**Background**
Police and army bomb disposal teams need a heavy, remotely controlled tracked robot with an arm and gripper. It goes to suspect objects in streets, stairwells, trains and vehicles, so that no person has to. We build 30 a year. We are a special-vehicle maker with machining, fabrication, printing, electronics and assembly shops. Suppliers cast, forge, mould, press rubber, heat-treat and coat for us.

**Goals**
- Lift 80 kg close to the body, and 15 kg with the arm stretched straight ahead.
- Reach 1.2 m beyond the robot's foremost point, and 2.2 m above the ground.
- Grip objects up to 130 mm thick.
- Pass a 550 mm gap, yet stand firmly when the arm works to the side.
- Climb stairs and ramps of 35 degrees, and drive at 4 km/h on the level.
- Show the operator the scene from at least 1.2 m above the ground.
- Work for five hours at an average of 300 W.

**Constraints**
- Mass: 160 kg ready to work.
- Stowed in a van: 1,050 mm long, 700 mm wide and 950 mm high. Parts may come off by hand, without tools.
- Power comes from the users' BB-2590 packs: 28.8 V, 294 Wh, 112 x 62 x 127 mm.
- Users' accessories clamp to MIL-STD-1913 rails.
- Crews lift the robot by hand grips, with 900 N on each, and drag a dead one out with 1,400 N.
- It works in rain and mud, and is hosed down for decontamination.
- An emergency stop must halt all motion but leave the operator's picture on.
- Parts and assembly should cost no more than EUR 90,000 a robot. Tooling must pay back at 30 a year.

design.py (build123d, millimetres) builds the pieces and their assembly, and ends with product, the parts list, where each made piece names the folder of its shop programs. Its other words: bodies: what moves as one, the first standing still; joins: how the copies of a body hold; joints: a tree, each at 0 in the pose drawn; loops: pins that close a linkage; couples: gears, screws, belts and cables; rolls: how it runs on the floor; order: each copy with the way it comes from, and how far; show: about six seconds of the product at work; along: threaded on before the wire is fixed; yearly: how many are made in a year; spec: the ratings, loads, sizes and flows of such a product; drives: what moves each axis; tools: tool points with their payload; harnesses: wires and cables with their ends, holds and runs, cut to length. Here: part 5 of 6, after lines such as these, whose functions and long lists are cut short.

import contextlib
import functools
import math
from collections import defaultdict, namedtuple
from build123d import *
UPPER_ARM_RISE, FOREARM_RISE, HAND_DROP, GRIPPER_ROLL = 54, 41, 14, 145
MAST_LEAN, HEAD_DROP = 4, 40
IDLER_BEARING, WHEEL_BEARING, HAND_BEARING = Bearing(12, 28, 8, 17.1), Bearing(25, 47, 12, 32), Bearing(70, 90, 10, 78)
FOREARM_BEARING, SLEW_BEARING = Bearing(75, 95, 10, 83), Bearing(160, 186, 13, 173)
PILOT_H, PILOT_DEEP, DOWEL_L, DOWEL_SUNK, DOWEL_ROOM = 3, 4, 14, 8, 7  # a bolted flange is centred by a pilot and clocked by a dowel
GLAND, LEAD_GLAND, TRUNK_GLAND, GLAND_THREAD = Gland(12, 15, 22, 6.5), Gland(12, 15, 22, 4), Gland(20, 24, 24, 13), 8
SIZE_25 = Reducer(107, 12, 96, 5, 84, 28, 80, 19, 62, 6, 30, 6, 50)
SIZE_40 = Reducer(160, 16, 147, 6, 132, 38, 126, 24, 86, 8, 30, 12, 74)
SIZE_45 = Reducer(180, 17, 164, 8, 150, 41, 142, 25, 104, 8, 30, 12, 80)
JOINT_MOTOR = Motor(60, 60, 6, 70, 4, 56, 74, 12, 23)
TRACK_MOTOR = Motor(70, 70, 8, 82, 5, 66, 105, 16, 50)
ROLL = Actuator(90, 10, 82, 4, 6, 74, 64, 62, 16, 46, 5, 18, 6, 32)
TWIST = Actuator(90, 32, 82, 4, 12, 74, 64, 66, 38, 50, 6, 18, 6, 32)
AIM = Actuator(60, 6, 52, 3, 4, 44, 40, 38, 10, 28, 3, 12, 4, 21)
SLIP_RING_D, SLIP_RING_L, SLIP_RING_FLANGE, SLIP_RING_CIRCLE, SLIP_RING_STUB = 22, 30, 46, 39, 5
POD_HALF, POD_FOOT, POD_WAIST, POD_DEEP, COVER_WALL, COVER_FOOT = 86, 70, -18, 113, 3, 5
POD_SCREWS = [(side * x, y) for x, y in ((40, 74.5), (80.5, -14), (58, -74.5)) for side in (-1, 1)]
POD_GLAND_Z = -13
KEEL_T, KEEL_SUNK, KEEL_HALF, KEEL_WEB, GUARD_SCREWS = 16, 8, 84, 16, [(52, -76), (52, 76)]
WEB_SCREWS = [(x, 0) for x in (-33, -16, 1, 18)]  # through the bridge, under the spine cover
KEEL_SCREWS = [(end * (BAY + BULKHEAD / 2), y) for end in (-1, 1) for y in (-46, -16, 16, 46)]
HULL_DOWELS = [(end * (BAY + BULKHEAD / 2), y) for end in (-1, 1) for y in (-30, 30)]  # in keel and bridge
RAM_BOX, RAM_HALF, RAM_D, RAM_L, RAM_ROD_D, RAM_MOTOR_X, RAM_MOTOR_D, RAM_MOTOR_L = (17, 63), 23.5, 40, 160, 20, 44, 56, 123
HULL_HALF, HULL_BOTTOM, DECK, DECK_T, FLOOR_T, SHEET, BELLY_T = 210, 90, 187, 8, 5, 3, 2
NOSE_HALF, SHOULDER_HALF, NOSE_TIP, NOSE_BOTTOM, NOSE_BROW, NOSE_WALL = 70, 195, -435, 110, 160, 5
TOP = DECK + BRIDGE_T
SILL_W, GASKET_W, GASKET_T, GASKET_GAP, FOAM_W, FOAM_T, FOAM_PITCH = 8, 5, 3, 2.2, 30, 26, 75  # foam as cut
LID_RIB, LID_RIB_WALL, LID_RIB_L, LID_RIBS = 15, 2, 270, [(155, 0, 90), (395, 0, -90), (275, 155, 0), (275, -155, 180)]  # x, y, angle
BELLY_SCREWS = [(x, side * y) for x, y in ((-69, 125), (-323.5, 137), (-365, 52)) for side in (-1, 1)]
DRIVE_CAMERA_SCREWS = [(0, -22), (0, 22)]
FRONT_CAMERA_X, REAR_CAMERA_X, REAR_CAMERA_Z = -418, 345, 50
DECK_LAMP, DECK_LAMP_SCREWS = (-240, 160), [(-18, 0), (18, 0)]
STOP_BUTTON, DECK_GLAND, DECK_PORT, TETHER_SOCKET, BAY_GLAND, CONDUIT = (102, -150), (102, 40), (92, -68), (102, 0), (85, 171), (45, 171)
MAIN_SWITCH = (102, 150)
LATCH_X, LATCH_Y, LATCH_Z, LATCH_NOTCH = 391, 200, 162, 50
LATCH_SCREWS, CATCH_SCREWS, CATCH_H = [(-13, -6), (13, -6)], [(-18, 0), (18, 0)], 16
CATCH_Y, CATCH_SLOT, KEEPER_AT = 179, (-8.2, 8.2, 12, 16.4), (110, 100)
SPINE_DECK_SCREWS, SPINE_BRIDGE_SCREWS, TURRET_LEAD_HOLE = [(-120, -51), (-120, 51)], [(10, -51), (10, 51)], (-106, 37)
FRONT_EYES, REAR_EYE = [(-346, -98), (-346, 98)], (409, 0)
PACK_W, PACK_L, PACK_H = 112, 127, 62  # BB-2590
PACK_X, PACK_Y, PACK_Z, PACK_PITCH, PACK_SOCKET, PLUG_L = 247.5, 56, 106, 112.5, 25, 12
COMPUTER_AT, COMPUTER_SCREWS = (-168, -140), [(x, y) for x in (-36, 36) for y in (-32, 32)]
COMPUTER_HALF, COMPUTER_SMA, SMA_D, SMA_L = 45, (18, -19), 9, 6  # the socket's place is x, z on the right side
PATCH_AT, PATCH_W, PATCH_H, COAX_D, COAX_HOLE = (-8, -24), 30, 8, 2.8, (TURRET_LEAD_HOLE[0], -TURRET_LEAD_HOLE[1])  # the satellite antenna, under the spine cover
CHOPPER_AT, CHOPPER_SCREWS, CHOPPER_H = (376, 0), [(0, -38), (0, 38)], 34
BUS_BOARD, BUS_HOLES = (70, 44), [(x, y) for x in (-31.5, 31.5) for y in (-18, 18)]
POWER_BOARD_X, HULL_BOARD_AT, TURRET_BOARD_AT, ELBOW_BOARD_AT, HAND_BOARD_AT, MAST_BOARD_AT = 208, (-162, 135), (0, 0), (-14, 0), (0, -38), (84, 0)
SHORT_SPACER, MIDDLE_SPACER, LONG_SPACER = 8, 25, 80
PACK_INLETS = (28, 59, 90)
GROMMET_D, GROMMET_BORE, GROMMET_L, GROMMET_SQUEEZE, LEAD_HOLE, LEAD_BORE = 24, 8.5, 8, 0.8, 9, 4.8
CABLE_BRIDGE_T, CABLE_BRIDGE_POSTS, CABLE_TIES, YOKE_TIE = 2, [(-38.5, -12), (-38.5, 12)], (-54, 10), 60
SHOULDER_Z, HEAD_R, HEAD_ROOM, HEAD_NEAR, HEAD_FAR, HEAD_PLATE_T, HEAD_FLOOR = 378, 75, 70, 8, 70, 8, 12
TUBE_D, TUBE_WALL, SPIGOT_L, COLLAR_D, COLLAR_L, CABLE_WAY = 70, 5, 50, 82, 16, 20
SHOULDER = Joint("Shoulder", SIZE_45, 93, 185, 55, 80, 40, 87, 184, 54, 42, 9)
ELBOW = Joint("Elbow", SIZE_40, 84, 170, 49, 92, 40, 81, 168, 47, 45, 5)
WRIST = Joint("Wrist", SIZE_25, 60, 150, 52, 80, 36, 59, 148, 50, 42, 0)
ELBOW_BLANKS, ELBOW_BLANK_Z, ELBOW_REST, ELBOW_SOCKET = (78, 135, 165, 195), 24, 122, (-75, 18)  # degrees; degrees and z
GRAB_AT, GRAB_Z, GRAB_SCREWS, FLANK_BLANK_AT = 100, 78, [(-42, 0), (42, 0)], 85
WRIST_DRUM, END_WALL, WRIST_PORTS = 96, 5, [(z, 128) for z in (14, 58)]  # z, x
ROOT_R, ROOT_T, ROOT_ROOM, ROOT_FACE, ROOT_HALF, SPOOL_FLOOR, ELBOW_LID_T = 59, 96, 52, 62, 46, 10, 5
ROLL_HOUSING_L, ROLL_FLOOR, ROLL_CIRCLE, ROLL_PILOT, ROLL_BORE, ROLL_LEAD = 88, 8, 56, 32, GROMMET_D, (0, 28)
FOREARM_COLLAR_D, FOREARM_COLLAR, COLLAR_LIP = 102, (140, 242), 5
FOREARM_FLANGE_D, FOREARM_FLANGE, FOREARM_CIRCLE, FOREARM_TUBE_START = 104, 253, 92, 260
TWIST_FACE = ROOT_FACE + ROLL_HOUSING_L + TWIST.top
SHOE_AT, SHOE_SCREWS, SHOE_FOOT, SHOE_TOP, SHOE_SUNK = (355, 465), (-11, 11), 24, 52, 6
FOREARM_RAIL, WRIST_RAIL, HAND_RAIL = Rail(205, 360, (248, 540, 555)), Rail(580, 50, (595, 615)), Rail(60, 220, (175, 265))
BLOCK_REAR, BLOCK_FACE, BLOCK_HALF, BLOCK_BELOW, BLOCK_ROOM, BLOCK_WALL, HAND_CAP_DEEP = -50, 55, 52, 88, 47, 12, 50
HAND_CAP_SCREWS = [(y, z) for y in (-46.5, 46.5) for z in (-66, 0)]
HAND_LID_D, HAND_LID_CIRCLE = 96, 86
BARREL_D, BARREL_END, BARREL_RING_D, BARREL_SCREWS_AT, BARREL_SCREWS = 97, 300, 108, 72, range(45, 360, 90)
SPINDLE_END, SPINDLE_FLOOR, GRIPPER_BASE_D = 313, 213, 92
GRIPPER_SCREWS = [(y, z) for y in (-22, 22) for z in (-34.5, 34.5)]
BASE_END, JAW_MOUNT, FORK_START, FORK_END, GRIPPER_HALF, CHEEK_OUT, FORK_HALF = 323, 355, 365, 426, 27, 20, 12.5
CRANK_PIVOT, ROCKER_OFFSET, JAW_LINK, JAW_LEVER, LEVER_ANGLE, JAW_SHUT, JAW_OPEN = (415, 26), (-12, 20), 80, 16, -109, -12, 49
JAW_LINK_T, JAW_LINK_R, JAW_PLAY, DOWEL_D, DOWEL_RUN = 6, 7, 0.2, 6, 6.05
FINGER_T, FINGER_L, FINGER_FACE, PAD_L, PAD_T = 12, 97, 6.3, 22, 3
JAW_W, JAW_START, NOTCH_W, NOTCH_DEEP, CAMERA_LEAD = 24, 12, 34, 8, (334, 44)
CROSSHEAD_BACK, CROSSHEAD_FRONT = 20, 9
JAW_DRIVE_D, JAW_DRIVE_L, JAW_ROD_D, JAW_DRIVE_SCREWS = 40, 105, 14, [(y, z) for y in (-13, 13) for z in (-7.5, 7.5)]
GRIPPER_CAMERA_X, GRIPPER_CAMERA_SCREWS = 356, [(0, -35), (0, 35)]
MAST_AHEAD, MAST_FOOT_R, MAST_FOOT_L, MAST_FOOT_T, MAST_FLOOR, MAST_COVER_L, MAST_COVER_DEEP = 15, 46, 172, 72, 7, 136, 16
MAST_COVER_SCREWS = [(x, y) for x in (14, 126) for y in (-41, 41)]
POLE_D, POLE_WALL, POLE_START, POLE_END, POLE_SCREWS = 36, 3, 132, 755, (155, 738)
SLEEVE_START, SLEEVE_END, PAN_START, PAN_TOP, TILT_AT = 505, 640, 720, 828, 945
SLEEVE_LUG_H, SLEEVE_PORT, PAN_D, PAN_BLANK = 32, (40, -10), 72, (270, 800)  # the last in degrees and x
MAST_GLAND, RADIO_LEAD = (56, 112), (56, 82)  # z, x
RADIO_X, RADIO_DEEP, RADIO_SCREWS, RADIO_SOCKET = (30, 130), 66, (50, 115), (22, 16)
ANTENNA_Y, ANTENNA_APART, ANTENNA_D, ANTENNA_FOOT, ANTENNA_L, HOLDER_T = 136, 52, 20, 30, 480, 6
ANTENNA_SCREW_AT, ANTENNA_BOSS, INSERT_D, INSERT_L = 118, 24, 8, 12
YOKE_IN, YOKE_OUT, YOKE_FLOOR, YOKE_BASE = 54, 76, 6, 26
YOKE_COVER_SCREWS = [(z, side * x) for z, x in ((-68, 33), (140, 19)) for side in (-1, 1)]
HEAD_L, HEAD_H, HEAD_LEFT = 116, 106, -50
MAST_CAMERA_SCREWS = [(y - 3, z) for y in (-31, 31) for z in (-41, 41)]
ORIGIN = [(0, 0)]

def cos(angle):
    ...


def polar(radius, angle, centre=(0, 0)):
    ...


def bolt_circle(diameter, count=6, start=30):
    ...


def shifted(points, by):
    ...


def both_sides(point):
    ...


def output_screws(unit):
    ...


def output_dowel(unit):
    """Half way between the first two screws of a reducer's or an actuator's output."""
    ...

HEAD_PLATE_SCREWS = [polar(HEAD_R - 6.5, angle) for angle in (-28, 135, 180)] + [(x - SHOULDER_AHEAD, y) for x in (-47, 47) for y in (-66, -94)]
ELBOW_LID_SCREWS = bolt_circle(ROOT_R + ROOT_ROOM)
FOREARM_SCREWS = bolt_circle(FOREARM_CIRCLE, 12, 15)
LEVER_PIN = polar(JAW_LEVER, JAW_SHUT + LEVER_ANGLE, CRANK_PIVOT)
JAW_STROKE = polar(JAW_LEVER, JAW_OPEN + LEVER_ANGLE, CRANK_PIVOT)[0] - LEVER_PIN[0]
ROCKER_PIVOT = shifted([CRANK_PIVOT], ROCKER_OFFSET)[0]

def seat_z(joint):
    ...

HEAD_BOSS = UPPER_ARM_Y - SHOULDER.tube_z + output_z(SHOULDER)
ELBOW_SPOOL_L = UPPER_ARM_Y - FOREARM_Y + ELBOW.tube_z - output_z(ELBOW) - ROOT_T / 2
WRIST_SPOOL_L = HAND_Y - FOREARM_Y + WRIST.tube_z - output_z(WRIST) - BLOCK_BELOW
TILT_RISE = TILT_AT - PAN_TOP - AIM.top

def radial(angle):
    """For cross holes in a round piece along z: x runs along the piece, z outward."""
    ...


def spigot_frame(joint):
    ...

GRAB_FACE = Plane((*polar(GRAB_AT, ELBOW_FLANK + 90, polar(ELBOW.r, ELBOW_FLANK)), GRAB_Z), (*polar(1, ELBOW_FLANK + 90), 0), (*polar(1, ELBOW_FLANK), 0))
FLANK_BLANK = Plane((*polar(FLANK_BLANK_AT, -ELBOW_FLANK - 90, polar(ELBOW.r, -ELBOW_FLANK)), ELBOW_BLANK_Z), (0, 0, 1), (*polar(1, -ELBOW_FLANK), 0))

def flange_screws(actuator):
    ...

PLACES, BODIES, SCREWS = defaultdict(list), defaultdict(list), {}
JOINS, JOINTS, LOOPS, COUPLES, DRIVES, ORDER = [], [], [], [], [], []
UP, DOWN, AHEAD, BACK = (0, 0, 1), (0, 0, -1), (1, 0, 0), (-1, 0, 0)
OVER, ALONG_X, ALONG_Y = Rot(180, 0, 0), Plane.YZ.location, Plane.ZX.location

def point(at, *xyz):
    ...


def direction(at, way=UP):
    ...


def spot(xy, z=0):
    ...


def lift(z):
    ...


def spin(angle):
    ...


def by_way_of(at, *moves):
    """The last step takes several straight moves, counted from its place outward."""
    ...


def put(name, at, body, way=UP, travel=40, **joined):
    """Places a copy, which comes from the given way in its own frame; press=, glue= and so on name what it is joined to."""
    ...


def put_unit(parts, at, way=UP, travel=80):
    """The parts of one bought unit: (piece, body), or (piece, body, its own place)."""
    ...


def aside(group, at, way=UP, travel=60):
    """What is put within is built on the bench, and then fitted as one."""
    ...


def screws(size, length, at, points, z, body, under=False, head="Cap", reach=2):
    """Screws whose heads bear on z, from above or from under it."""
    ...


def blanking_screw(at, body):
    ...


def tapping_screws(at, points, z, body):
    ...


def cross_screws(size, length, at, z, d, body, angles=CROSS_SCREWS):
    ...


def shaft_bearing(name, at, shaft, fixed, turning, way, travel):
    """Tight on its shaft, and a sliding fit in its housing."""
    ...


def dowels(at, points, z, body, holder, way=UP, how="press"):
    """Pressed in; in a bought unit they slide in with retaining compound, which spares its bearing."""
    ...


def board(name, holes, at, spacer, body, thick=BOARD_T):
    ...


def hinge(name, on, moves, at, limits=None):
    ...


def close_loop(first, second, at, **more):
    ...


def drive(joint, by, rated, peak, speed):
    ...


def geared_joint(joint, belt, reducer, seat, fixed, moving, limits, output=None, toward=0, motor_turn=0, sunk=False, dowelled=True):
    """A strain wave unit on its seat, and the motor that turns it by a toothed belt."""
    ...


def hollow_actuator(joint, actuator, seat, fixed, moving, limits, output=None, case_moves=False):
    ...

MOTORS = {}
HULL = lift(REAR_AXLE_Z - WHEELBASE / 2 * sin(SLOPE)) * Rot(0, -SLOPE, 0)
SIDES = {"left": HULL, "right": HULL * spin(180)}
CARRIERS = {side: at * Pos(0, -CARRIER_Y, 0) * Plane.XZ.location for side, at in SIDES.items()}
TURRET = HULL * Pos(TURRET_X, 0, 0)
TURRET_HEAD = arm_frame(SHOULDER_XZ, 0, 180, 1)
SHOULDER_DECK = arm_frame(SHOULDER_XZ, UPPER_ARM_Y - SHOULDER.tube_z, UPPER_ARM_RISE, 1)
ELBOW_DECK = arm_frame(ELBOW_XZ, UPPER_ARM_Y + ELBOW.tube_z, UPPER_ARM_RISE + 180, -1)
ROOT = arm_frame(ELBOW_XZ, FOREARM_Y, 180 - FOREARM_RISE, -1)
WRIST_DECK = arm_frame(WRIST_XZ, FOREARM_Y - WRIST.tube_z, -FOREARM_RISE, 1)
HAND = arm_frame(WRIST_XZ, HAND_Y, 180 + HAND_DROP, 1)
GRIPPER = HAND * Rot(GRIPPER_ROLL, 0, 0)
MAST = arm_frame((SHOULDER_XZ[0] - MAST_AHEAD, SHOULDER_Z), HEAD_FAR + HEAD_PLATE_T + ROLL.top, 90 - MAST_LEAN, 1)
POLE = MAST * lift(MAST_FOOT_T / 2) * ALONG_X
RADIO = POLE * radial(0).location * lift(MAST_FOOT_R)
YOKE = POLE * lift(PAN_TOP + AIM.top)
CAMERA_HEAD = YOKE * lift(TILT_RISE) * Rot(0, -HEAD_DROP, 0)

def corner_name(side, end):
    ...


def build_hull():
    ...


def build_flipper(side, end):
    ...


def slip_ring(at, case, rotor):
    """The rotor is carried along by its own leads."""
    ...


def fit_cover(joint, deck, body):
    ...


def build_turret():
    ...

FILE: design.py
def build_upper_arm():
    body, lower, upper = "upper arm", SHOULDER_DECK * spigot_frame(SHOULDER), ELBOW_DECK * spigot_frame(ELBOW)
    shoulder_seat, straight = HEAD_BOSS - SIZE_45.top, UPPER_ARM_RISE + FOREARM_RISE - 180
    spool = ROOT * lift(-ROOT_T / 2 - ELBOW_SPOOL_L)
    with aside(body, TURRET_HEAD, DOWN, 35):
        shoulder = put("Shoulder housing", SHOULDER_DECK, body)
        arm = put("Upper arm tube", lower, body, UP, 55, glue=shoulder)
        put("Tube collar", lower, body, UP, 320)
        put("Tube collar", upper, body, DOWN)
        put("Elbow housing", ELBOW_DECK, body, BACK, 55, glue=arm)
        for end in (lower, upper):
            cross_screws(5, 20, end, COLLAR_L / 2, COLLAR_D, body)
        geared_joint("elbow", "Elbow", SIZE_40, ELBOW_DECK * lift(seat_z(ELBOW)), body, "elbow", (straight - 170, straight + 170), spool * lift(-SIZE_40.top), sunk=True)
        geared_joint("shoulder", "Shoulder", SIZE_45, SHOULDER_DECK * lift(seat_z(SHOULDER)), body, "turret", (UPPER_ARM_RISE - 199, UPPER_ARM_RISE + 3), TURRET_HEAD * lift(shoulder_seat), sunk=True)
        next(joint for joint in JOINTS if joint["name"] == "shoulder").update(on="turret", moves=body)  # here the reducer's output stands, and its case turns
    screws(8, 25, TURRET_HEAD, output_screws(SIZE_45), HEAD_BOSS + HEAD_FLOOR, "turret")
    board("Bus board", BUS_HOLES, TURRET_HEAD * spot(TURRET_BOARD_AT, HEAD_BOSS + HEAD_FLOOR), MIDDLE_SPACER, "turret")
    put("Elbow rest", ELBOW_DECK, body, (*polar(1, ELBOW_REST), 0), glue="Elbow housing-1")
    put("Elbow grab", ELBOW_DECK * GRAB_FACE.location, body)
    screws(4, 12, ELBOW_DECK * GRAB_FACE.location, GRAB_SCREWS, COVER_FOOT, body)
    for angle in ELBOW_BLANKS:
        blanking_screw(ELBOW_DECK * radial(angle).location * Pos(ELBOW_BLANK_Z, 0, ELBOW.r), body)
    blanking_screw(ELBOW_DECK * FLANK_BLANK.location, body)
    dowels(spool, output_dowel(SIZE_40), ELBOW_SPOOL_L - DOWEL_SUNK, "elbow", put("Elbow spool", spool, "elbow", UP, 55))
    root = put("Forearm root", ROOT, "elbow")
    for hole in (lift(SPOOL_FLOOR - ROOT_T / 2), ALONG_X * lift(ROOT_FACE - PILOT_DEEP)):
        put("Grommet", ROOT * hole, "elbow", press=root)
    screws(8, 90, ROOT, output_screws(SIZE_40), SPOOL_FLOOR - ROOT_T / 2, "elbow")
    put("Accessory socket", ROOT * radial(ELBOW_SOCKET[0]).location * Pos(ELBOW_SOCKET[1], 0, ROOT_R), "elbow")
    board("Bus board", BUS_HOLES, ROOT * spot(ELBOW_BOARD_AT, SPOOL_FLOOR - ROOT_T / 2) * spin(90), MIDDLE_SPACER, "elbow")


def fit_roll(joint, housing, actuator, at, fixed, moving, limits, output=None):
    put(housing, at, fixed)
    screws(6, 20, at, bolt_circle(ROLL_CIRCLE, 6, 0), ROLL_FLOOR, fixed)
    hollow_actuator(joint, actuator, at * lift(ROLL_HOUSING_L), fixed, moving, limits, output)


def build_forearm():
    body, along, end = "forearm", ROOT * ALONG_X, WRIST_DECK * spigot_frame(WRIST)
    spool, straight = HAND * lift(-BLOCK_BELOW - WRIST_SPOOL_L) * spin(30), FOREARM_RISE + HAND_DROP
    fit_roll("forearm roll", "Roll housing", TWIST, along * lift(ROOT_FACE), "elbow", body, (-180, 180))
    put("Forearm collar", along, "elbow", UP, 60)
    screws(4, 50, along, flange_screws(TWIST), ROOT_FACE + ROLL_HOUSING_L + TWIST.thick + COLLAR_LIP, "elbow")
    with aside("forearm spindle", along, UP, 65):
        spindle = put("Forearm spindle", along, body)
        ring = shaft_bearing("Forearm", along * lift(FOREARM_COLLAR[1] - FOREARM_BEARING.width), spindle, "elbow", body, DOWN, 60)
        JOINS.append([ring, "Forearm collar-1", "glue"])  # retaining compound
        dowels(along, [(FOREARM_CIRCLE / 2, 0)], FOREARM_FLANGE - DOWEL_SUNK, body, spindle)
    screws(6, 20, along, output_screws(TWIST), TWIST_FACE + SPOOL_FLOOR, body)
    with aside(body, along):
        flange = put("Forearm flange", along, body)
        arm = put("Forearm tube", along, body, UP, 55, glue=flange)
        put("Tube collar", along * lift(FOREARM_TUBE_START), body, UP, 280)
        put("Tube collar", end, body, DOWN)
        put("Wrist housing", WRIST_DECK, body, BACK, 55, glue=arm)
    for place in FOREARM_SCREWS:
        screws(5, 16, along, [place], FOREARM_TUBE_START, body, reach=COLLAR_L + 2)
    for at in (along * lift(FOREARM_TUBE_START), end):
        cross_screws(5, 20, at, COLLAR_L / 2, COLLAR_D, body)
    geared_joint("wrist", "Wrist", SIZE_25, WRIST_DECK * lift(seat_z(WRIST)), body, "hand", (straight - 170, straight + 170), spool * lift(-SIZE_25.top), sunk=True)
    for name, z in zip(("Accessory shoe", "Grooved shoe"), SHOE_AT):
        shoe = along * radial(90).location * Pos(z, 0, 0)
        put(name, shoe, body)
        screws(4, 16, shoe, [(x, 0) for x in SHOE_SCREWS], SHOE_TOP - SHOE_SUNK, body)
    put("Rail bed", along * radial(180).location, body, glue=arm)
    rail = along * radial(180).location * lift(FOREARM_FLANGE_D / 2)
    for name, sizes in (("Forearm rail", FOREARM_RAIL), ("Wrist rail", WRIST_RAIL)):
        put(name, rail, body)
        screws(4, 10, rail, [(x, 0) for x in sizes.screws], 4, body)
    for place in WRIST_PORTS:
        put("Port cap", WRIST_DECK * ALONG_Y * spot(place, -WRIST.half) * OVER, body, UP, 10)
    dowels(spool, output_dowel(SIZE_25), WRIST_SPOOL_L - DOWEL_SUNK, "hand", put("Wrist spool", spool, "hand", UP, 65))


def build_hand():
    body, along, spindle = "hand", HAND * ALONG_X, GRIPPER * ALONG_X
    block = put("Hand block", HAND, body)
    put("Grommet", HAND * lift(SPOOL_FLOOR - BLOCK_BELOW), body, press=block)
    screws(6, 80, HAND, bolt_circle(SIZE_25.out_circle, 6, 0), SPOOL_FLOOR - BLOCK_BELOW, body)
    put("Hand lid", HAND * lift(BLOCK_HALF), body)
    screws(3, 8, HAND, bolt_circle(HAND_LID_CIRCLE, 4, 45), BLOCK_HALF + SHEET, body, head="Button")
    fit_roll("gripper roll", "Barrel housing", ROLL, along * lift(BLOCK_FACE), body, "gripper", None, spindle * lift(BLOCK_FACE + ROLL_HOUSING_L))
    screws(4, 20, along, flange_screws(ROLL), BLOCK_FACE + ROLL_HOUSING_L + ROLL.thick, body)
    wall = along * lift(BLOCK_FACE - BLOCK_WALL) * Rot(0, 180, 0)
    slip_ring(wall, body, "gripper")
    board("Bus board", BUS_HOLES, wall * spot(HAND_BOARD_AT), LONG_SPACER, body)
    put("Hand barrel", along, body, UP, 110)
    cross_screws(4, 10, along, BARREL_SCREWS_AT, BARREL_D, body, BARREL_SCREWS)
    rail = along * radial(180).location * lift(BARREL_D / 2)
    put("Hand rail", rail, body)
    screws(4, 10, rail, [(x, 0) for x in HAND_RAIL.screws], 4, body)
    with aside("spindle", along, UP, 145):
        shaft = put("Gripper spindle", spindle, "gripper")
        ring = shaft_bearing("Hand", along * lift(BARREL_END - HAND_BEARING.width), shaft, body, "gripper", DOWN, 145)
        JOINS.append([ring, "Hand barrel-1", "glue"])
    screws(5, 65, spindle, bolt_circle(ROLL.out_circle), SPINDLE_FLOOR, "gripper")


def build_jaw(name, at):
    """A finger between two cranks and two rockers."""
    crank, rocker, finger = name + " crank", name + " rocker", name + " finger"
    crank_at, rocker_at = [at * spot(pivot) * spin(JAW_SHUT) for pivot in (CRANK_PIVOT, ROCKER_PIVOT)]
    pins = [(crank, crank_at * Pos(JAW_LINK, 0, 0)), (crank, at * spot(LEVER_PIN)), (rocker, rocker_at * Pos(JAW_LINK, 0, 0))]
    inside = FINGER_T / 2 + JAW_PLAY
    with aside(name + " jaw", at, (0, 1, 0)):
        jaw = put("Finger", at * spot(polar(JAW_LINK, JAW_SHUT, CRANK_PIVOT)), finger)
        for back in (0, PAD_L + NOTCH_W):
            put("Finger pad", PLACES["Finger"][-1] * Pos(FINGER_L - PAD_L / 2 - back, -FINGER_FACE, 0) * Plane.XZ.location, finger, glue=jaw)
        for z, way in ((inside, UP), (-inside - JAW_LINK_T, DOWN)):
            put("Jaw crank", crank_at * lift(z), crank, way)
            put("Jaw rocker", rocker_at * lift(z), rocker, way)
        for body, pin in pins:
            dowel = put("Link dowel", pin * lift(-12), body)
            JOINS.extend([dowel, link, "press"] for link in BODIES[body][:2])
    for body, pivot in ((crank, crank_at), (rocker, rocker_at)):
        put("Pivot dowel", pivot * lift(-CHEEK_OUT), "gripper", UP, 45, press="Gripper body-1")
        hinge(body, "gripper", body, pivot, (0, JAW_OPEN - JAW_SHUT))
    hinge(finger, crank, finger, pins[0][1], (JAW_SHUT - JAW_OPEN, 0))
    close_loop(rocker, finger, pins[2][1])
    close_loop("crosshead", crank, pins[1][1], type="slot", along=direction(at, (0, 1, 0)))


def build_gripper():
    body, along = "gripper", GRIPPER * ALONG_X
    with aside("gripper", along, UP, 70):
        put("Gripper body", GRIPPER, body)
        by = put_unit([("Jaw drive", body), ("Jaw drive rod", "crosshead")], along * lift(JAW_MOUNT), DOWN)
        screws(4, 16, along, JAW_DRIVE_SCREWS, FORK_START, body)
        put("Crosshead", GRIPPER * Pos(LEVER_PIN[0], 0, 0), "crosshead", AHEAD, 45)
        screws(6, 40, along, ORIGIN, LEVER_PIN[0] + CROSSHEAD_FRONT, "crosshead")
    screws(5, 20, along, GRIPPER_SCREWS, BASE_END, body)
    JOINTS.append({"name": "jaws", "type": "slide", "on": body, "moves": "crosshead", "at": point(along, 0, 0, JAW_MOUNT), "axis": direction(along), "range": [0, round(JAW_STROKE, 1)]})
    drive("jaws", by, 4000, 8000, 3)  # at peak, each finger presses with 700 N when shut and 1,050 N when open
    MOTORS["jaws"] = by[0], along * lift(JAW_MOUNT)
    build_jaw("first", GRIPPER)
    build_jaw("second", GRIPPER * OVER)
    put("Lead grommet", GRIPPER * Pos(CAMERA_LEAD[0], 0, CAMERA_LEAD[1]), body, press="Gripper body-1")
    camera = GRIPPER * Pos(GRIPPER_CAMERA_X, 0, GRIPPER_HALF)
    put("Gripper camera", camera, body)
    screws(4, 12, camera, GRIPPER_CAMERA_SCREWS, 4, body)


def build_mast():
    body, plate = "mast", TURRET_HEAD * lift(HEAD_FAR)
    with aside("mast foot", plate):
        put("Mast foot", MAST, body)
        hollow_actuator("mast", ROLL, MAST * OVER, "turret", body, (MAST_LEAN - 20, MAST_LEAN + 90), plate * Pos(MAST_AHEAD, 0, HEAD_PLATE_T + ROLL.top) * OVER, case_moves=True)
        screws(4, 20, MAST, bolt_circle(ROLL.circle), -ROLL.thick, body, True)
        put("Head plate", plate, "turret", DOWN)
        screws(5, 20, plate, shifted(bolt_circle(ROLL.out_circle), (MAST_AHEAD, 0)), 0, "turret", True)
    screws(5, 12, plate, HEAD_PLATE_SCREWS, HEAD_PLATE_T - 5, "turret")
    board("Bus board", BUS_HOLES, MAST * spot(MAST_BOARD_AT, MAST_FLOOR), SHORT_SPACER, body)
    put("Gland", MAST * ALONG_Y * spot(MAST_GLAND, -MAST_FOOT_R) * OVER, body)
    put("Radio", RADIO, body)
    holder = put("Antenna holder", RADIO * lift(RADIO_DEEP), body)
    screws(5, 80, RADIO, [(x, 0) for x in RADIO_SCREWS], RADIO_DEEP + HOLDER_T, body)
    for side in (-1, 1):
        put("Antenna", POLE * Pos(ANTENNA_Y, side * ANTENNA_APART / 2, ANTENNA_FOOT), body, UP, 110)
        put("Threaded insert", POLE * Pos(ANTENNA_Y + ANTENNA_BOSS, side * ANTENNA_APART / 2, ANTENNA_SCREW_AT) * ALONG_X, body, press=holder)
        put("Antenna screw", POLE * Pos(ANTENNA_Y + ANTENNA_D / 2 + 16, side * ANTENNA_APART / 2, ANTENNA_SCREW_AT) * ALONG_X, body)
    put("Mast socket", POLE * lift(POLE_START), body, UP, 55, glue="Mast foot-1")
    with aside("pole", POLE, UP, 55):
        pole = put("Mast pole", POLE, body)
        sleeve = put("Mast sleeve", POLE, body, UP, 255, glue=pole)
        put("Sleeve cap", POLE * spot(SLEEVE_PORT, SLEEVE_START + SLEEVE_LUG_H), body, glue=sleeve)
        put("Pan housing", POLE, body, glue=pole)
        blanking_screw(POLE * radial(PAN_BLANK[0]).location * Pos(PAN_BLANK[1], 0, PAN_D / 2), body)
        screws(6, 10, POLE * radial(90).location, [(POLE_SCREWS[1], 0)], POLE_D / 2 + 10, body, head="Set")
        hollow_actuator("pan", AIM, POLE * lift(PAN_TOP), body, "yoke", (-180, 180))
        screws(3, 12, POLE, flange_screws(AIM), PAN_TOP + AIM.thick, body)
        put("Mast yoke", YOKE, "yoke")
        screws(3, 12, YOKE, output_screws(AIM), YOKE_FLOOR, "yoke")
        for place in output_screws(AIM):
            put("Blanking plug", YOKE * spot(place, YOKE_BASE), "yoke", press="Mast yoke-1")
        axis, seat = YOKE * lift(TILT_RISE) * ALONG_Y, CAMERA_HEAD * ALONG_Y * lift(YOKE_IN - AIM.top)
        with aside("camera head", axis, DOWN):
            put("Camera head", CAMERA_HEAD, "camera head")
            hollow_actuator("tilt", AIM, seat, "yoke", "camera head", (HEAD_DROP - 110, HEAD_DROP + 110), axis * lift(YOKE_IN - AIM.top), case_moves=True)
            tapping_screws(seat, flange_screws(AIM), AIM.thick, "camera head")
            face = CAMERA_HEAD * Pos(-HEAD_L / 2, 0, 0) * spin(180)
            put("Mast camera", face, "camera head", AHEAD)
            tapping_screws(face * ALONG_X, [(-y, z) for y, z in MAST_CAMERA_SCREWS], 3, "camera head")
        screws(3, 12, axis, output_screws(AIM), YOKE_IN + YOKE_FLOOR, "yoke")
        put("Mast plug", POLE * lift(POLE_START), body, DOWN, glue=pole)
    put("Pole screw", POLE * radial(90).location * Pos(POLE_SCREWS[0], 0, POLE_D / 2 + 20), body)


def close_belly():
    put("Belly plate", HULL * lift(HULL_BOTTOM), "hull")
    by_way_of(HULL, (0, 0, -1), (-310, 0, 0))
    for eye in FRONT_EYES:
        put("Towing eye", HULL * spot(eye, HULL_BOTTOM) * OVER, "hull")
    screws(4, 10, HULL, BELLY_SCREWS, HULL_BOTTOM, "hull", True, "Button")
    with aside("keel", HULL, DOWN, 110):
        dowels(HULL, HULL_DOWELS, HULL_BOTTOM + DOWEL_SUNK - DOWEL_L, "hull", put("Keel", HULL, "hull"))
        for at in SIDES.values():
            put("Gear guard", at, "hull")
            screws(4, 10, at, GUARD_SCREWS, HULL_BOTTOM + COVER_WALL, "hull")
    screws(6, 20, HULL, KEEL_SCREWS, HULL_BOTTOM - KEEL_T + KEEL_SUNK, "hull", True)
    screws(6, 20, HULL, WEB_SCREWS, TOP, "hull")

def close_up():
    """Covers go on when the wires are laid; the packs go in last."""
    put("Yoke cover", YOKE * ALONG_Y * lift(YOKE_OUT), "yoke")
    tapping_screws(YOKE * ALONG_Y, YOKE_COVER_SCREWS, YOKE_OUT + SHEET, "yoke")
    put("Mast cover", MAST * lift(MAST_FOOT_T), "mast")
    screws(4, 12, MAST, MAST_COVER_SCREWS, MAST_FOOT_T + COVER_FOOT, "mast")
    fit_cover(SHOULDER, SHOULDER_DECK, "upper arm")
    fit_cover(ELBOW, ELBOW_DECK, "upper arm")
    fit_cover(WRIST, WRIST_DECK, "forearm")
    put("Elbow lid", ROOT * lift(ROOT_T / 2), "elbow")
    screws(3, 12, ROOT, ELBOW_LID_SCREWS, ROOT_T / 2 + ELBOW_LID_T, "elbow")
    put("Hand cap", HAND * ALONG_X * lift(BLOCK_REAR), "hand", DOWN)
    screws(4, 12, HAND * ALONG_X, HAND_CAP_SCREWS, BLOCK_REAR - COVER_FOOT, "hand", True)
    for side, at in CARRIERS.items():
        put("Pod cover", at, side + " carrier", UP, 125)
        screws(4, 12, at, POD_SCREWS, COVER_FOOT, side + " carrier")
    camera = HULL * Pos(FRONT_CAMERA_X, 0, NOSE_BOTTOM) * spin(180)
    put("Drive camera", camera, "hull", DOWN)
    screws(5, 55, camera, DRIVE_CAMERA_SCREWS, NOSE_BROW - NOSE_WALL - NOSE_BOTTOM, "hull", reach=20)
    for turn in (0, 180):
        for bay in (-1, 0, 1):
            at = HULL * Pos(PACK_X, 0, PACK_Z) * spin(turn) * Pos(bay * PACK_PITCH * cos(turn), PACK_Y, 0)
            pack = put("Battery", at, "hull", UP, 90)
            if bay < 0:  # the front pack slides in under the bridge
                by_way_of(HULL, (PACK_PITCH, 0, 0), (0, 0, 90))
            put("Battery plug", at * Plane.XZ.location * Pos(PACK_SOCKET, PACK_H / 2 + 5, 0), "hull", press=pack)  # held by its contacts and pulled off by hand
            by_way_of(HULL, (0, -10 * cos(turn), 0), (75, 0, 70) if bay < 0 else (0, 0, 70))
    with aside("lid", HULL, AHEAD, 15):
        lid = put("Battery lid", HULL * lift(TOP - SHEET), "hull")
        put("Lid gasket", HULL * lift(TOP - SHEET) * OVER, "hull", glue=lid)
        for x, y, angle in LID_RIBS:
            put("Lid rib", HULL * Pos(x, y, TOP - SHEET) * spin(angle + 180) * OVER, "hull", glue=lid)
        for side in (-1, 1):
            for bay in (-1, 0, 1):
                put("Battery pad", HULL * Pos(PACK_X + bay * FOAM_PITCH, side * (PACK_Y + PACK_L / 2), TOP - SHEET - FOAM_T / 2) * OVER, "hull", glue=lid)
            put("Lid catch", HULL * Pos(LATCH_X, side * CATCH_Y, TOP) * spin(90 - 90 * side), "hull")
            screws(4, 12, PLACES["Lid catch"][-1], CATCH_SCREWS, -SHEET, "hull", True)
    by_way_of(HULL, (5.8, 0, 0), (0, 0, 40))
    for side in (-1, 1):
        at = HULL * Pos(LATCH_X, side * LATCH_Y, LATCH_Z) * spin(90 + 90 * side) * Plane.XZ.location
        put("Latch", at, "hull", (0, 1, 0), 70)
        screws(4, 8, at, LATCH_SCREWS, 2, "hull", head="Button")


build_hull()
build_turret()
close_belly()
put("Spine cover", HULL, "hull", UP, 80)
screws(4, 12, HULL, SPINE_DECK_SCREWS, DECK + COVER_FOOT, "hull")
screws(4, 12, HULL, SPINE_BRIDGE_SCREWS, TOP + COVER_FOOT, "hull")
for _side in SIDES:
    build_flipper(_side, -1)
    build_flipper(_side, 1)
build_upper_arm()
build_forearm()
build_hand()
build_gripper()
build_mast()
close_up()


def from_the_hull(body="hull"):
    """The joints as a tree, each after the one that carries it."""
    return [found for joint in JOINTS if joint["on"] == body for found in (joint, *from_the_hull(joint["moves"]))]


# ================================================================ wiring
# Rails. VBAT: six packs, 28.8 V, 10 A each; each has a 15 A blade fuse, a shunt and an ideal diode on the power board. With the main switch off, nothing draws on it.
#   +28V, for the drives: VBAT through relays K1 and K2 (90 A) in series, whose coils are fed through main switch and stop button; K2 shuts after a precharge.
#     The diodes let nothing back into the packs: a braking chopper turns what the drives give back into heat. 900 W down a 30 degree slope are 36 A RMS; its outlet is fused at 50 A.
#   AUX, from the main switch, fused at 2 A: the power board's controller and the relays' coils.
#   LINE, which AUX switches on: 28.8 V through chokes, 5.2 A with all on and the packs at 24 V, fused at 10 A. Computer, radio, cameras and tether have power-line modems,
#     which put video and data on this pair. Its branches are fused: front trunk 7 A, arm 4 A, computer 3 A, and 1 A each for cameras, radio, sockets and the pair of deck lamps.
#     The computer switches the deck lamps by a transistor on the hull board, and feeds its satellite antenna through the coax.
#   CAN, 500 kbit/s, ends in 120 ohms on the power board and, by its switch, on the hand's bus board.
# Each servo has its drive, brake and encoders inside: supply and CAN reach it, and its brake shuts when +28V falls.
#   Left and right trunk, 40 A: a pod board, two track motors (17 A each, fused at 20) and two flipper motors (7 A each).
#   Front trunk, 15 A, from board to board: hull (turret motor, width actuator, computer, front camera, lamps), slip ring, the arm's plug,
#   turret (shoulder), elbow (elbow, forearm roll, the socket for tools and firing boxes), hand (wrist, gripper roll), slip ring, jaws and gripper camera;
#   and from the turret to the mast (raise and radio; through the pole's plug pan, tilt and mast camera). Jaws and mast hang on fused outlets of 7 A.
# The computer keeps each pack under 10 A, by its shunt, and each trunk and outlet under its fuse, so peak torque is had at half speed or less.
# Each kind of outlet has a housing of its own, so that no plug fits a socket with other pins.
# Within the arm's loose bundles the two wires of CAN, and the two of LINE, are twisted together; they are listed singly
LINE_PINS, COMPUTER_PINS = ["LINE_P", "LINE_N"], ["LINE3", "CAN_H", "LAMPS_ON", "LINE_N", "CAN_L", "GND"]
PLUS, MINUS, LINE, SIGNAL = "AWG18 silicone red", "AWG18 silicone black", "AWG22 silicone ", "AWG24 silicone "
BOARDS = {"power": "Power board-1", "left": "Pod board-1", "right": "Pod board-2", "hull": "Hull board-1", **{where: f"Bus board-{k}" for k, where in enumerate(("turret", "elbow", "hand", "mast"), 1)}}
HARNESSES = []
FREE = {  # mm of each run between its ends and holds
    "Pack 1": [145],
    "Pack 2": [85],
    "Pack 3": [155],
    "Pack 4": [190],
    "Pack 5": [120],
    "Pack 6": [115],
    "Stop": [30, 175],
    "Main switch": [30, 190],
    "Chopper": [270],
    "Tether": [95],
    "Rear camera": [43, 80],
    **{f"{side} camera": [190, 95] for side in ("Left", "Right")},
    **{f"{side} trunk": [130, 130, 260, 220, 240] for side in ("Left", "Right")},
    **{f"{end} {side} {kind} drive": [70] for end in ("Front", "Rear") for side in ("left", "right") for kind in ("track", "flipper")},
    "Front trunk": [305, 125],
    "Width drive": [135],
    "Computer": [370],
    "Satellite antenna": [120, 95],
    "Deck lamp 1": [510],
    "Turret drive": [70, 89, 135],
    "Front camera": [90, 125, 205],
    "Deck lamp 2": [175],
    "Turret ring, lower": [175, 115],
    "Turret ring, upper": [60],
    "Arm inlet": [160],
    "Upper arm": [145, 100, 175, 70, 525, 70, 230, 145, 125, 125, 105],
    "Forearm roll drive": [110],
    "Tool socket": [80, 105],
    "Forearm": [125, 595, 70, 180, 170, 140, 120],
    "Gripper roll drive": [240],
    "Hand ring": [140, 55, 80],
    "Gripper": [140, 150, 145, 35],
    "Mast socket": [95, 80, 55],
    "Mast trunk": [145, 150, 360, 140],
    "Mast drive": [85],
    "Radio": [85],
    "Pan drive": [690],
    "Mast head": [850, 125, 70, 60],
    "Antenna 1": [125],
    "Antenna 2": [125],
}


def trunk_pins(plus="+28V", line=LINE_PINS[0]):
    return [plus, plus, "CAN_H", line, "GND", "GND", "CAN_L", LINE_PINS[1]]


def line_pins(socket):
    """A line outlet behind its own fuse."""
    return [f"LINE{socket}", LINE_PINS[1]]


def drive_pins(plus):
    return [plus, "CAN_H", "GND", "CAN_L"]


def pin_to_pin(start, end, nets, kinds, amps):
    return [[net, f"{start}.{pin}", f"{end}.{pin}", kind, load] for pin, (net, kind, load) in enumerate(zip(nets, kinds, amps), 1) if load]


def trunk(start, end, amps, line, *nets, pair=LINE):
    kinds = [PLUS, PLUS, SIGNAL + "yellow", pair + "orange", MINUS, MINUS, SIGNAL + "green", pair + "blue"]
    return pin_to_pin(start, end, trunk_pins(*nets), kinds, [amps / 2, amps / 2, 0.05, line] * 2)


def drive_wires(socket, end, amps):
    kinds = [PLUS, SIGNAL + "yellow", MINUS, SIGNAL + "green"]
    return pin_to_pin(socket, end, drive_pins(f"DRIVE{int(socket[-1]) - 3}"), kinds, [amps, 0.05] * 2)


def track_pins(plus):
    return [plus, plus, "CAN_H", "GND", "GND", "CAN_L"]


def track_wires(socket, end):
    kinds = [*["AWG16 silicone red"] * 2, SIGNAL + "yellow", *["AWG16 silicone black"] * 2, SIGNAL + "green"]
    return pin_to_pin(socket, end, track_pins(f"TRACK{int(socket[-1]) - 1}"), kinds, [8.5, 8.5, 0.05] * 2)


def heavy_wires(start, end, plus, pairs, amps):
    return pin_to_pin(start, end, [plus] * pairs + ["GND"] * pairs, ["AWG12 silicone red"] * pairs + ["AWG12 silicone black"] * pairs, [amps / pairs] * 2 * pairs)


def line_wires(socket, end, amps=0.5, nets=None):
    return pin_to_pin(socket, end, nets or line_pins(socket.split("J")[1]), [LINE + "orange", LINE + "blue"], [amps] * 2)


def spur(where, end, amps, line, socket=7, nets=None):
    """A light trunk from a bus board's second outlet and one of its line sockets."""
    wires = drive_wires(where + " J5", end, amps) + line_wires(f"{where} J{socket}", end, line, nets)
    return [[net + ">+28V" * (pin == 1), start, f"{end}.{pin}", *rest] for pin, (net, start, _, *rest) in zip((1, 3, 5, 7, 4, 8), wires)]


def sockets(where, *numbers, amps=8.5):
    """Plugs on a board; a contact bears 8.5 A in Micro-Fit with AWG18 wire, 13 A in Mini-Fit with AWG16, 23 A in Mega-Fit with AWG12, 3 A in JST XA."""
    return {f"{where} J{n}": {"board": BOARDS[where], "ref": f"J{n}", "amps": amps, "fitted_in_place": True, "keyed": "by a numbered sleeve; like housings have like pins, so a swap does no harm"} for n in numbers}


def lead(unit, at, xyz, out, by="lead", **more):
    return {"on": unit, "by": by, "at": point(at, *xyz), "out": direction(at, out), **more}


def motor_lead(joint, xyz, out, by="lead"):
    return lead(*MOTORS[joint], xyz, out, by, amps=8.5)


def hold(how, holder, xyz, along):
    """A gland or grommet ("by") or a tie ("tie"), at a place in the holder's own frame."""
    name, number = holder.rsplit("-", 1)
    at = PLACES[name][int(number) - 1]
    return {how: holder, "at": point(at, *xyz), "along": direction(at, along)}


def lead_grommet(number):
    return hold("by", f"Lead grommet-{number}", (0, 0, -GROMMET_L / 2), UP)


def gland(number, name="Gland"):
    return hold("by", f"{name}-{number}", (0, 0, 8), UP)


def grommet(number):
    return hold("by", f"Grommet-{number}", (0, 0, -GROMMET_L / 2), UP)


def bridge_ties(name, number):
    return {f"{name} {end}": hold("tie", f"Cable bridge-{number}", (x, 0, CABLE_BRIDGE_T + 5), AHEAD) for end, x in zip(("in", "out"), CABLE_TIES)}


def tie_mount(number):
    return {"tie": hold("tie", f"Tie mount-{number}", (0, 0, 9), AHEAD)}


def breakout(at, xyz, along, body):
    return {"at": point(at, *xyz), "along": direction(at, along), "body": body}


def via(at, *places):
    return [point(at, *xyz) for xyz in places]


def harness(name, after, ends, wires, *runs, holds=None):
    """Each run: its cover, then its ends, holds and the places between them. Free lengths are taken from the table in turn."""
    lengths, laid = iter(FREE.get(name, ())), []
    for cover, *way, last in runs:
        steps = [item for stop in way for item in ((stop, next(lengths, 0)) if isinstance(stop, str) else (stop,))]
        laid.append({"via": [*steps, last], **({"cover": cover} if cover else {})})
    HARNESSES.append({"name": name, "after": after, "ends": ends, "holds": holds or {}, "runs": laid, "wires": wires})


def line_branch(name, after, where, number, end, *way, cover="twisted", holds=None, nets=None):
    socket = f"{where} J{number}"
    harness(name, after, {**sockets(where, number), "unit": end}, line_wires(socket, "unit", nets=nets), (cover, "unit", *way, socket), holds=holds)


def drive_branch(joint, after, where, number, xyz, out, amps, *way, holds=None):
    socket = f"{where} J{number}"
    harness(joint.capitalize() + " drive", after, {**sockets(where, number), "unit": motor_lead(joint, xyz, out)}, drive_wires(socket, "unit", amps), ("twisted", "unit", *way, socket), holds=holds)


def wire_rear_hull():
    for k, plug in enumerate(PLACES["Battery plug"], 1):
        n, (x, y, z) = (k + 2) % 6 + 1, (HULL.inverse() * plug).position
        side, x_socket = math.copysign(1, y), POWER_BOARD_X + PACK_INLETS[(k - 1) % 3]
        way = via(HULL, (x + (x_socket - x) * 0.15, side * 22, z + 12), (x_socket + (x - x_socket) * 0.15, side * 22, z + 12))
        pack = lead(f"Battery-{k}", plug, (0, 0, PLUG_L), UP, "push-pull 6", drawn=f"Battery plug-{k}", amps=10, mm2=1.5, keyed="any plug suits any pack")
        harness(f"Pack {k}", "Battery plug-6", {**sockets("power", n, amps=13), "pack": pack},  # a link from 2 to 4 in the plug puts the pack's two sections in series
                [[f"PACK{n}", f"power J{n}.1", "pack.5", "AWG16 silicone red", 10], ["GND", f"power J{n}.2", "pack.1", "AWG16 silicone black", 10]], (None, "pack", *way, f"power J{n}"))
    harness("Stop", "@bridge", {**sockets("power", 7, amps=3), "button": lead("Stop button-1", HULL * spot(STOP_BUTTON, TOP), (0, 8, -18), (0, 1, 0))},
            pin_to_pin("power J7", "button", ["STOP_FEED", "STOP"], [SIGNAL + "white"] * 2, [0.2, 0.2]), ("twisted", "button", "tie", *via(HULL, (122, -80, 182), (140, -50, 170), (172, -38, 150)), "power J7"), holds=tie_mount(5))
    harness("Main switch", "@bridge", {**sockets("power", 14), "switch": lead("Main switch-1", HULL * spot(MAIN_SWITCH, TOP), (0, -8, -18), (0, -1, 0))},
            pin_to_pin("power J14", "switch", ["AUX_FEED", "AUX"], ["AWG20 silicone red"] * 2, [0.3, 0.3]), ("twisted", "switch", "tie", *via(HULL, (122, 80, 182), (140, 50, 170), (195, 42, 152)), "power J14"), holds=tie_mount(6))
    harness("Chopper", "@rear hull", {**sockets("power", 18, amps=23), "unit": lead("Braking chopper-1", PLACES["Braking chopper"][0], (-8, 0, CHOPPER_H), UP)},
            heavy_wires("power J18", "unit", "BRAKE", 3, 38), ("ties", "unit", *via(HULL, (355, 0, 168), (300, 0, 170), (215, -8, 170), (180, -32, 164)), "power J18"))
    line_branch("Tether", "@bridge", "power", 15, lead("Accessory socket-1", PLACES["Accessory socket"][0], (0, 0, -GLAND_THREAD), DOWN), *via(HULL, (100, -4, 166), (84, -14, 155), (90, -3, 138)))
    line_branch("Rear camera", "@rear hull", "power", 11, lead("Drive camera-1", HULL, (REAR_CAMERA_X, 0, REAR_CAMERA_Z), UP), "floor", *via(HULL, (REAR_CAMERA_X, 0, 115), (333, 0, 138)),
                holds={"floor": lead_grommet(2)})
    for k, (name, side) in enumerate((("left", -1), ("right", 1))):
        camera = lead(f"Side camera-{k + 1}", PLACES["Side camera"][k], (-87, 0, 36), BACK)
        line_branch(name.capitalize() + " camera", "@bridge", "power", 12 + k, camera, *via(HULL, (36, side * 66, 308), (68, side * 46, 291), (98, side * 41, 250)), "deck", *via(HULL, (101, side * 36, 165), (96, side * 18, 145)),
                    cover=None, holds={"deck": gland(1 + k)})
        HARNESSES[-1] |= {"wires": [], "cables": [{"kind": "2x0.5 screened cable", "d": 6, "from": f"power J{12 + k}", "to": "unit", "cores": [[line_pins(12 + k)[0], "1", "1", "orange", 0.3], [LINE_PINS[1], "2", "2", "blue", 0.3]]}]}
        pod, socket, bus = CARRIERS[name], f"power J{8 + 2 * k}", f"power J{16 + k}"
        ends = {**sockets("power", 8 + 2 * k, amps=23), **sockets("power", 16 + k, amps=3), **sockets(name, 1, amps=23), **sockets(name, 7, amps=3)}
        harness(name.capitalize() + " trunk", "@rear hull", ends, heavy_wires(socket, name + " J1", name.upper() + ">+28V", 2, 40),
                (None, socket, *via(HULL, (120, side * 44, 160), (108, side * 74, 171), (88, side * 85, 171)), "bay"),
                (None, bus, *via(HULL, (95, side * 38, 150), (96, side * 70, 171), (86, side * 84, 171)), "bay"),
                ("braid", "bay", *via(HULL, (6, side * 97, 160), (0, side * 145, 125), (0, side * 200, 148), (0, side * 228, 137)), "saddle"),
                ("ties", "saddle", *via(pod, (0, 66, POD_GLAND_Z + 1), (0, 58, 8), (0, 58, 60), (0, 35, 95), (0, -4, 102)), name + " J1"),
                (None, "saddle", *via(pod, (0, 66, POD_GLAND_Z + 1), (0, 58, 8), (0, 58, 60), (8, 35, 92), (14, -18, 94)), name + " J7"), holds={"bay": gland(3 + k, "Trunk gland"), "saddle": gland(1 + k, "Trunk gland")})
        HARNESSES[-1]["cables"] = [{"kind": "2x0.14 twisted pair robot cable", "d": 3.5, "from": bus, "to": name + " J7", "cores": [["CAN_H", "1", "1", "yellow", 0.05], ["CAN_L", "2", "2", "green", 0.05]]}]
        for end in (-1, 1):
            corner, socket = corner_name(name, end), f"{name} J{2 + (end > 0)}"
            harness(corner.capitalize() + " track drive", "@rear hull", {**sockets(name, 2 + (end > 0), amps=13), "unit": motor_lead(corner + " track", (end * 5, -10, TRACK_MOTOR.length), UP)},
                    track_wires(socket, "unit"), (None, "unit", *via(pod, (end * 44, 2, 101)), socket))
            drive_branch(corner + " flipper", "@rear hull", name, 4 + (end > 0), (0, -22 * end, JOINT_MOTOR.length), UP, 7, *via(pod, (end * 32, -61, 76), (end * 33, -51, 89)))


def wire_front_hull():
    done = "Slip ring-1"
    harness("Front trunk", "@rear hull", {**sockets("power", 9), **sockets("hull", 1)}, trunk("power J9", "hull J1", 15, 4, "FRONT>+28V", "LINE9>LINE_P", pair="AWG18 silicone "),
            ("ties", "power J9", *via(HULL, (117, 6, 152), (110, 28, 170), (88, *CONDUIT), (-80, *CONDUIT)), "tie", *via(HULL, (-112, 90, 167), (-128, 98, 146), (-134, 106, 122), (-142, 116, 124)), "hull J1"), holds=tie_mount(1))
    drive_branch("turret", "@bridge", "hull", 4, (0, JOINT_MOTOR.d / 2, JOINT_MOTOR.length - 12), (0, 0.5, -0.87), 5, *via(HULL, (*TURRET_LEAD_HOLE, 215)), "deck",
                 *via(HULL, (-110, 39, 168), (-126, 48, 169), (-152, 63, 170)), "tie", *via(HULL, (-176, 100, 152), (-192, 122, 124), (-186, 144, 122)), holds={"deck": lead_grommet(1), **tie_mount(2)})
    drive_branch("width", "@bridge", "hull", 5, (RAM_MOTOR_X - RAM_MOTOR_D / 2, 0, RAM_MOTOR_L - 18), BACK, 7, *via(HULL, (-204, 100, 122), (-190, 132, 110), (-174, 148, 120)))
    computer = lead("Computer-1", HULL * spot(COMPUTER_AT, DECK - DECK_T), (-COMPUTER_HALF, 20, -22), BACK, "Micro-Fit 2x3", row=direction(HULL, (0, 1, 0)))
    kinds = [LINE + "orange", SIGNAL + "yellow", SIGNAL + "white", LINE + "blue", SIGNAL + "green"]
    harness("Computer", "@bridge", {**sockets("hull", 3), "unit": computer}, pin_to_pin("hull J3", "unit", COMPUTER_PINS, kinds, [1.1, 0.05, 0.01, 1.1, 0.05]),
            ("twisted", "unit", *via(HULL, (-255, -105, 140), (-268, -40, 112), (-255, 40, 104), (-215, 95, 104), (-170, 112, 116)), "hull J3"))
    ends = {"antenna": lead("Satellite antenna-1", PLACES["Satellite antenna"][0], (-PATCH_W / 2, -10, PATCH_H / 2), BACK),
            "computer": lead("Computer-1", PLACES["Computer"][0], (COMPUTER_SMA[0], COMPUTER_HALF + SMA_L, COMPUTER_SMA[1]), (0, 1, 0), "SMA", fitted_in_place=True)}
    harness("Satellite antenna", "@bridge", ends, [], (None, "antenna", *via(HULL, (-60, -35, 208), (-92, -37, 218), (*COAX_HOLE, 203)), "deck", *via(HULL, (-109, -37, 164), (-128, -38, 158), (-146, -48, 160)), "computer"),
            holds={"deck": hold("by", "Coax grommet-1", (0, 0, -GROMMET_L / 2), UP)})
    HARNESSES[-1]["cables"] = [{"kind": "coax", "d": COAX_D, "from": "antenna", "to": "computer", "amps": 0.02}]
    line_branch("Front camera", "@bridge", "hull", 7, lead("Drive camera-2", HULL, (FRONT_CAMERA_X, 0, NOSE_BOTTOM), UP, "Superseal 2"), *via(HULL, (-410, 8, 146), (-388, 26, 139)), "wall",
                *via(HULL, (-322, 42, 142)), "tie", *via(HULL, (-215, 160, 135), (-166, 158, 115)), holds={"wall": gland(1, "Lead gland"), **tie_mount(4)})
    for k, (x, y) in enumerate(both_sides(DECK_LAMP)):
        across = [(x - 20, y + 40, 125), (-315, -30, 102), (-290, 45, 100), (-190, 110, 100)] if y < 0 else [(x + 25, y + 5, 140)]
        line_branch(f"Deck lamp {k + 1}", "@bridge", "hull", 9 - k, lead(f"Deck lamp-{k + 1}", HULL, (x, y, DECK), DOWN), *via(HULL, (x, y, 170), *across, (-143 - 12 * k, 138 + 20 * k, 115)), nets=["LAMPS", LINE_PINS[1]])
    ring = PLACES["Slip ring"][0]
    harness("Turret ring, lower", done, {**sockets("hull", 2), "ring": lead("Slip ring rotor-1", ring, (0, 0, -SLIP_RING_L - SLIP_RING_STUB), DOWN)}, trunk("hull J2", "ring", 14, 1.9, "+28V", "LINE2"),
            ("ties", "ring", *via(TURRET, (0, 0, 160), (0, 26, 136)), "tie", *via(TURRET, (36, 112, 152), (54, 116, 122)), "hull J2"), holds=tie_mount(3))
    plug, socket = lead("Arm plug-1", PLACES["Arm plug"][0], (0, -7, 5), (0, -1, 0), "mould"), lead("Arm socket-1", PLACES["Arm socket"][0], (0, 0, 0), DOWN)
    harness("Turret ring, upper", "Arm plug-1", {"plug": plug, "ring": lead(done, ring, (0, 0, 3), UP)}, trunk("plug", "ring", 14, 1.9), (None, "ring", *via(ring, (0, 12, 15)), "plug"))
    harness("Arm inlet", BOARDS["turret"], {**sockets("turret", 2), "socket": socket}, trunk("turret J2", "socket", 14, 1.9),
            (None, "socket", *via(TURRET_HEAD, (-8, -60, 55), (2, -5, 58), (0, 18, 56)), "turret J2"))


def over_the_belt(deck):
    """From a reducer's sleeve to the first tie under the cover."""
    return via(deck, (-6, 0, 20), (-6, 0, -18), (8, 0, -33))


def down_the_pocket(joint, deck, y, z):
    """From the last tie into the room behind the motor."""
    x = joint.cover_length - joint.cover_rim - 12
    return via(deck, (x - 6, y, -24), (x, y, 0), (x, y, z))


def wire_arm():
    side = ((JOINT_MOTOR.d / 2, 0, JOINT_MOTOR.length - 12), AHEAD, "Micro-Fit 2x2")
    harness("Upper arm", BOARDS["elbow"], {**sockets("turret", 1, 4), **sockets("elbow", 2, 4), "shoulder": motor_lead("shoulder", *side), "elbow": motor_lead("elbow", *side)},
            trunk("turret J1", "elbow J2", 10, 0.8) + drive_wires("turret J4", "shoulder", 7) + drive_wires("elbow J4", "elbow", 7),
            (None, "turret J1", *via(TURRET_HEAD, (-28, 20, 56), (-46, 8, 40), (-42, 4, 8), (-12, 0, 8)), "turret"),
            (None, "turret J4", *via(TURRET_HEAD, (-22, -16, 52), (-18, -28, 30), (-6, -14, 7)), "turret"),
            (None, "turret", *over_the_belt(SHOULDER_DECK), "shoulder in", "shoulder out"),
            ("braid", "shoulder out", *down_the_pocket(SHOULDER, SHOULDER_DECK, -4, 18),
             *via(SHOULDER_DECK, (SHOULDER.length, 0, SHOULDER.tube_z)), *via(ELBOW_DECK, (ELBOW.length, 0, ELBOW.tube_z)), *down_the_pocket(ELBOW, ELBOW_DECK, -4, 18)[::-1], "elbow out"),
            (None, "elbow out", "elbow in", *over_the_belt(ELBOW_DECK)[::-1], "root", *via(ROOT, (16, 0, -12), (12, 0, 25), (-22, 0, 32)), "elbow J2"),
            (None, "shoulder out", *down_the_pocket(SHOULDER, SHOULDER_DECK, 9, 48), "shoulder"),
            (None, "elbow out", *down_the_pocket(ELBOW, ELBOW_DECK, 9, 48), "elbow"),
            (None, "root", *via(ROOT, (16, -6, -12), (18, -16, 14), (8, -21, 22)), "elbow J4"),
            holds={"turret": grommet(1), "root": grommet(2), **bridge_ties("shoulder", 2), **bridge_ties("elbow", 1)})
    rear = ((*ROLL_LEAD, -ROLL.deep), DOWN)
    drive_branch("forearm roll", "Forearm collar-1", "elbow", 6, *rear, 5, *via(ROOT, (35, 2, 30), (12, 8, 30)))
    harness("Tool socket", "Forearm collar-1", {**sockets("elbow", 5, 7), "socket": lead("Accessory socket-2", PLACES["Accessory socket"][1], (0, 0, -GLAND_THREAD), DOWN)}, spur("elbow", "socket", 5, 0.5),
            (None, "socket", *via(ROOT, (6, -32, 32), (2, -18, 36)), "elbow J5"), (None, "socket", *via(ROOT, (4, -30, 36), (1, 0, 38)), "elbow J7"))
    harness("Forearm", BOARDS["hand"], {**sockets("elbow", 3), **sockets("hand", 2, 4), "wrist": motor_lead("wrist", *side)}, trunk("elbow J3", "hand J2", 8, 0.3) + drive_wires("hand J4", "wrist", 5),
            (None, "elbow J3", *via(ROOT, (-18, 22, 30), (12, 20, 22), (28, 6, 4)), "root"),
            (None, "root", *via(ROOT, (FOREARM_TUBE_START, 0, 0)), *via(WRIST_DECK, (WRIST.length, 0, WRIST.tube_z)), *down_the_pocket(WRIST, WRIST_DECK, -4, 14)[::-1], "wrist out", "wrist in",
             *over_the_belt(WRIST_DECK)[::-1], "hand", *via(HAND, (-5, 0, -30), (-35, 0, -6), (-72, 0, -4)), "hand J2"),
            (None, "wrist out", *down_the_pocket(WRIST, WRIST_DECK, 9, 48), "wrist"),
            (None, "hand", *via(HAND, (-12, 8, -58), (-36, 18, -68), (-68, 21, -68)), "hand J4"),
            holds={"root": grommet(3), "hand": grommet(4), **bridge_ties("wrist", 3)})
    drive_branch("gripper roll", BOARDS["hand"], "hand", 6, *rear, 4, *via(HAND, (10, -4, 26), (-60, -10, 5), (-84, -8, -30)))
    ring = PLACES["Slip ring"][1]
    harness("Hand ring", BOARDS["hand"], {**sockets("hand", 5, 7), "ring": lead("Slip ring-2", ring, (0, 0, 3), UP)}, spur("hand", "ring", 2.2, 0.3),
            (None, "ring", *via(HAND, (0, 10, 6), (-45, 18, 4)), "fork", *via(HAND, (-82, 10, -44)), "hand J5"), (None, "fork", *via(HAND, (-88, 0, -42), (-80, -14, -54)), "hand J7"),
            holds={"fork": breakout(HAND, (-80, 14, -22), DOWN, "hand")})
    harness("Gripper", "@spindle", {"ring": lead("Slip ring rotor-2", ring, (0, 0, -SLIP_RING_L - SLIP_RING_STUB), DOWN), "jaws": motor_lead("jaws", (0, 0, -JAW_DRIVE_L), DOWN, "Micro-Fit 2x2"),
                                            "camera": lead("Gripper camera-1", PLACES["Gripper camera"][0], (-10, 0, 36), BACK, "screw", after="Gripper camera-1")},  # terminals behind its own gland
            [[net, f"ring.{pin}", f"{unit}.{to}", kind, amps] for net, pin, unit, to, kind, amps in (
                ("+28V", 1, "jaws", 1, PLUS, 2.2), ("CAN_H", 3, "jaws", 2, SIGNAL + "yellow", 0.05), ("GND", 5, "jaws", 3, MINUS, 2.2), ("CAN_L", 7, "jaws", 4, SIGNAL + "green", 0.05),
                (LINE_PINS[0], 4, "camera", 1, LINE + "orange", 0.3), (LINE_PINS[1], 8, "camera", 2, LINE + "blue", 0.3))],
            (None, "ring", "fork", *via(GRIPPER, *[(222 + k, *polar(18, 150 + 60 * k)) for k in range(6)]), "jaws"),  # a loop lets the jaws be plugged outside the spindle
            ("sleeve", "fork", *via(GRIPPER, (232, 0, 22), (250, 0, 25), (318, 0, 25)), "body", *via(GRIPPER, (333, 0, 56)), "camera"),
            holds={"fork": breakout(GRIPPER, (SPINDLE_FLOOR, 0, 0), AHEAD, "gripper"), "body": lead_grommet(3)})
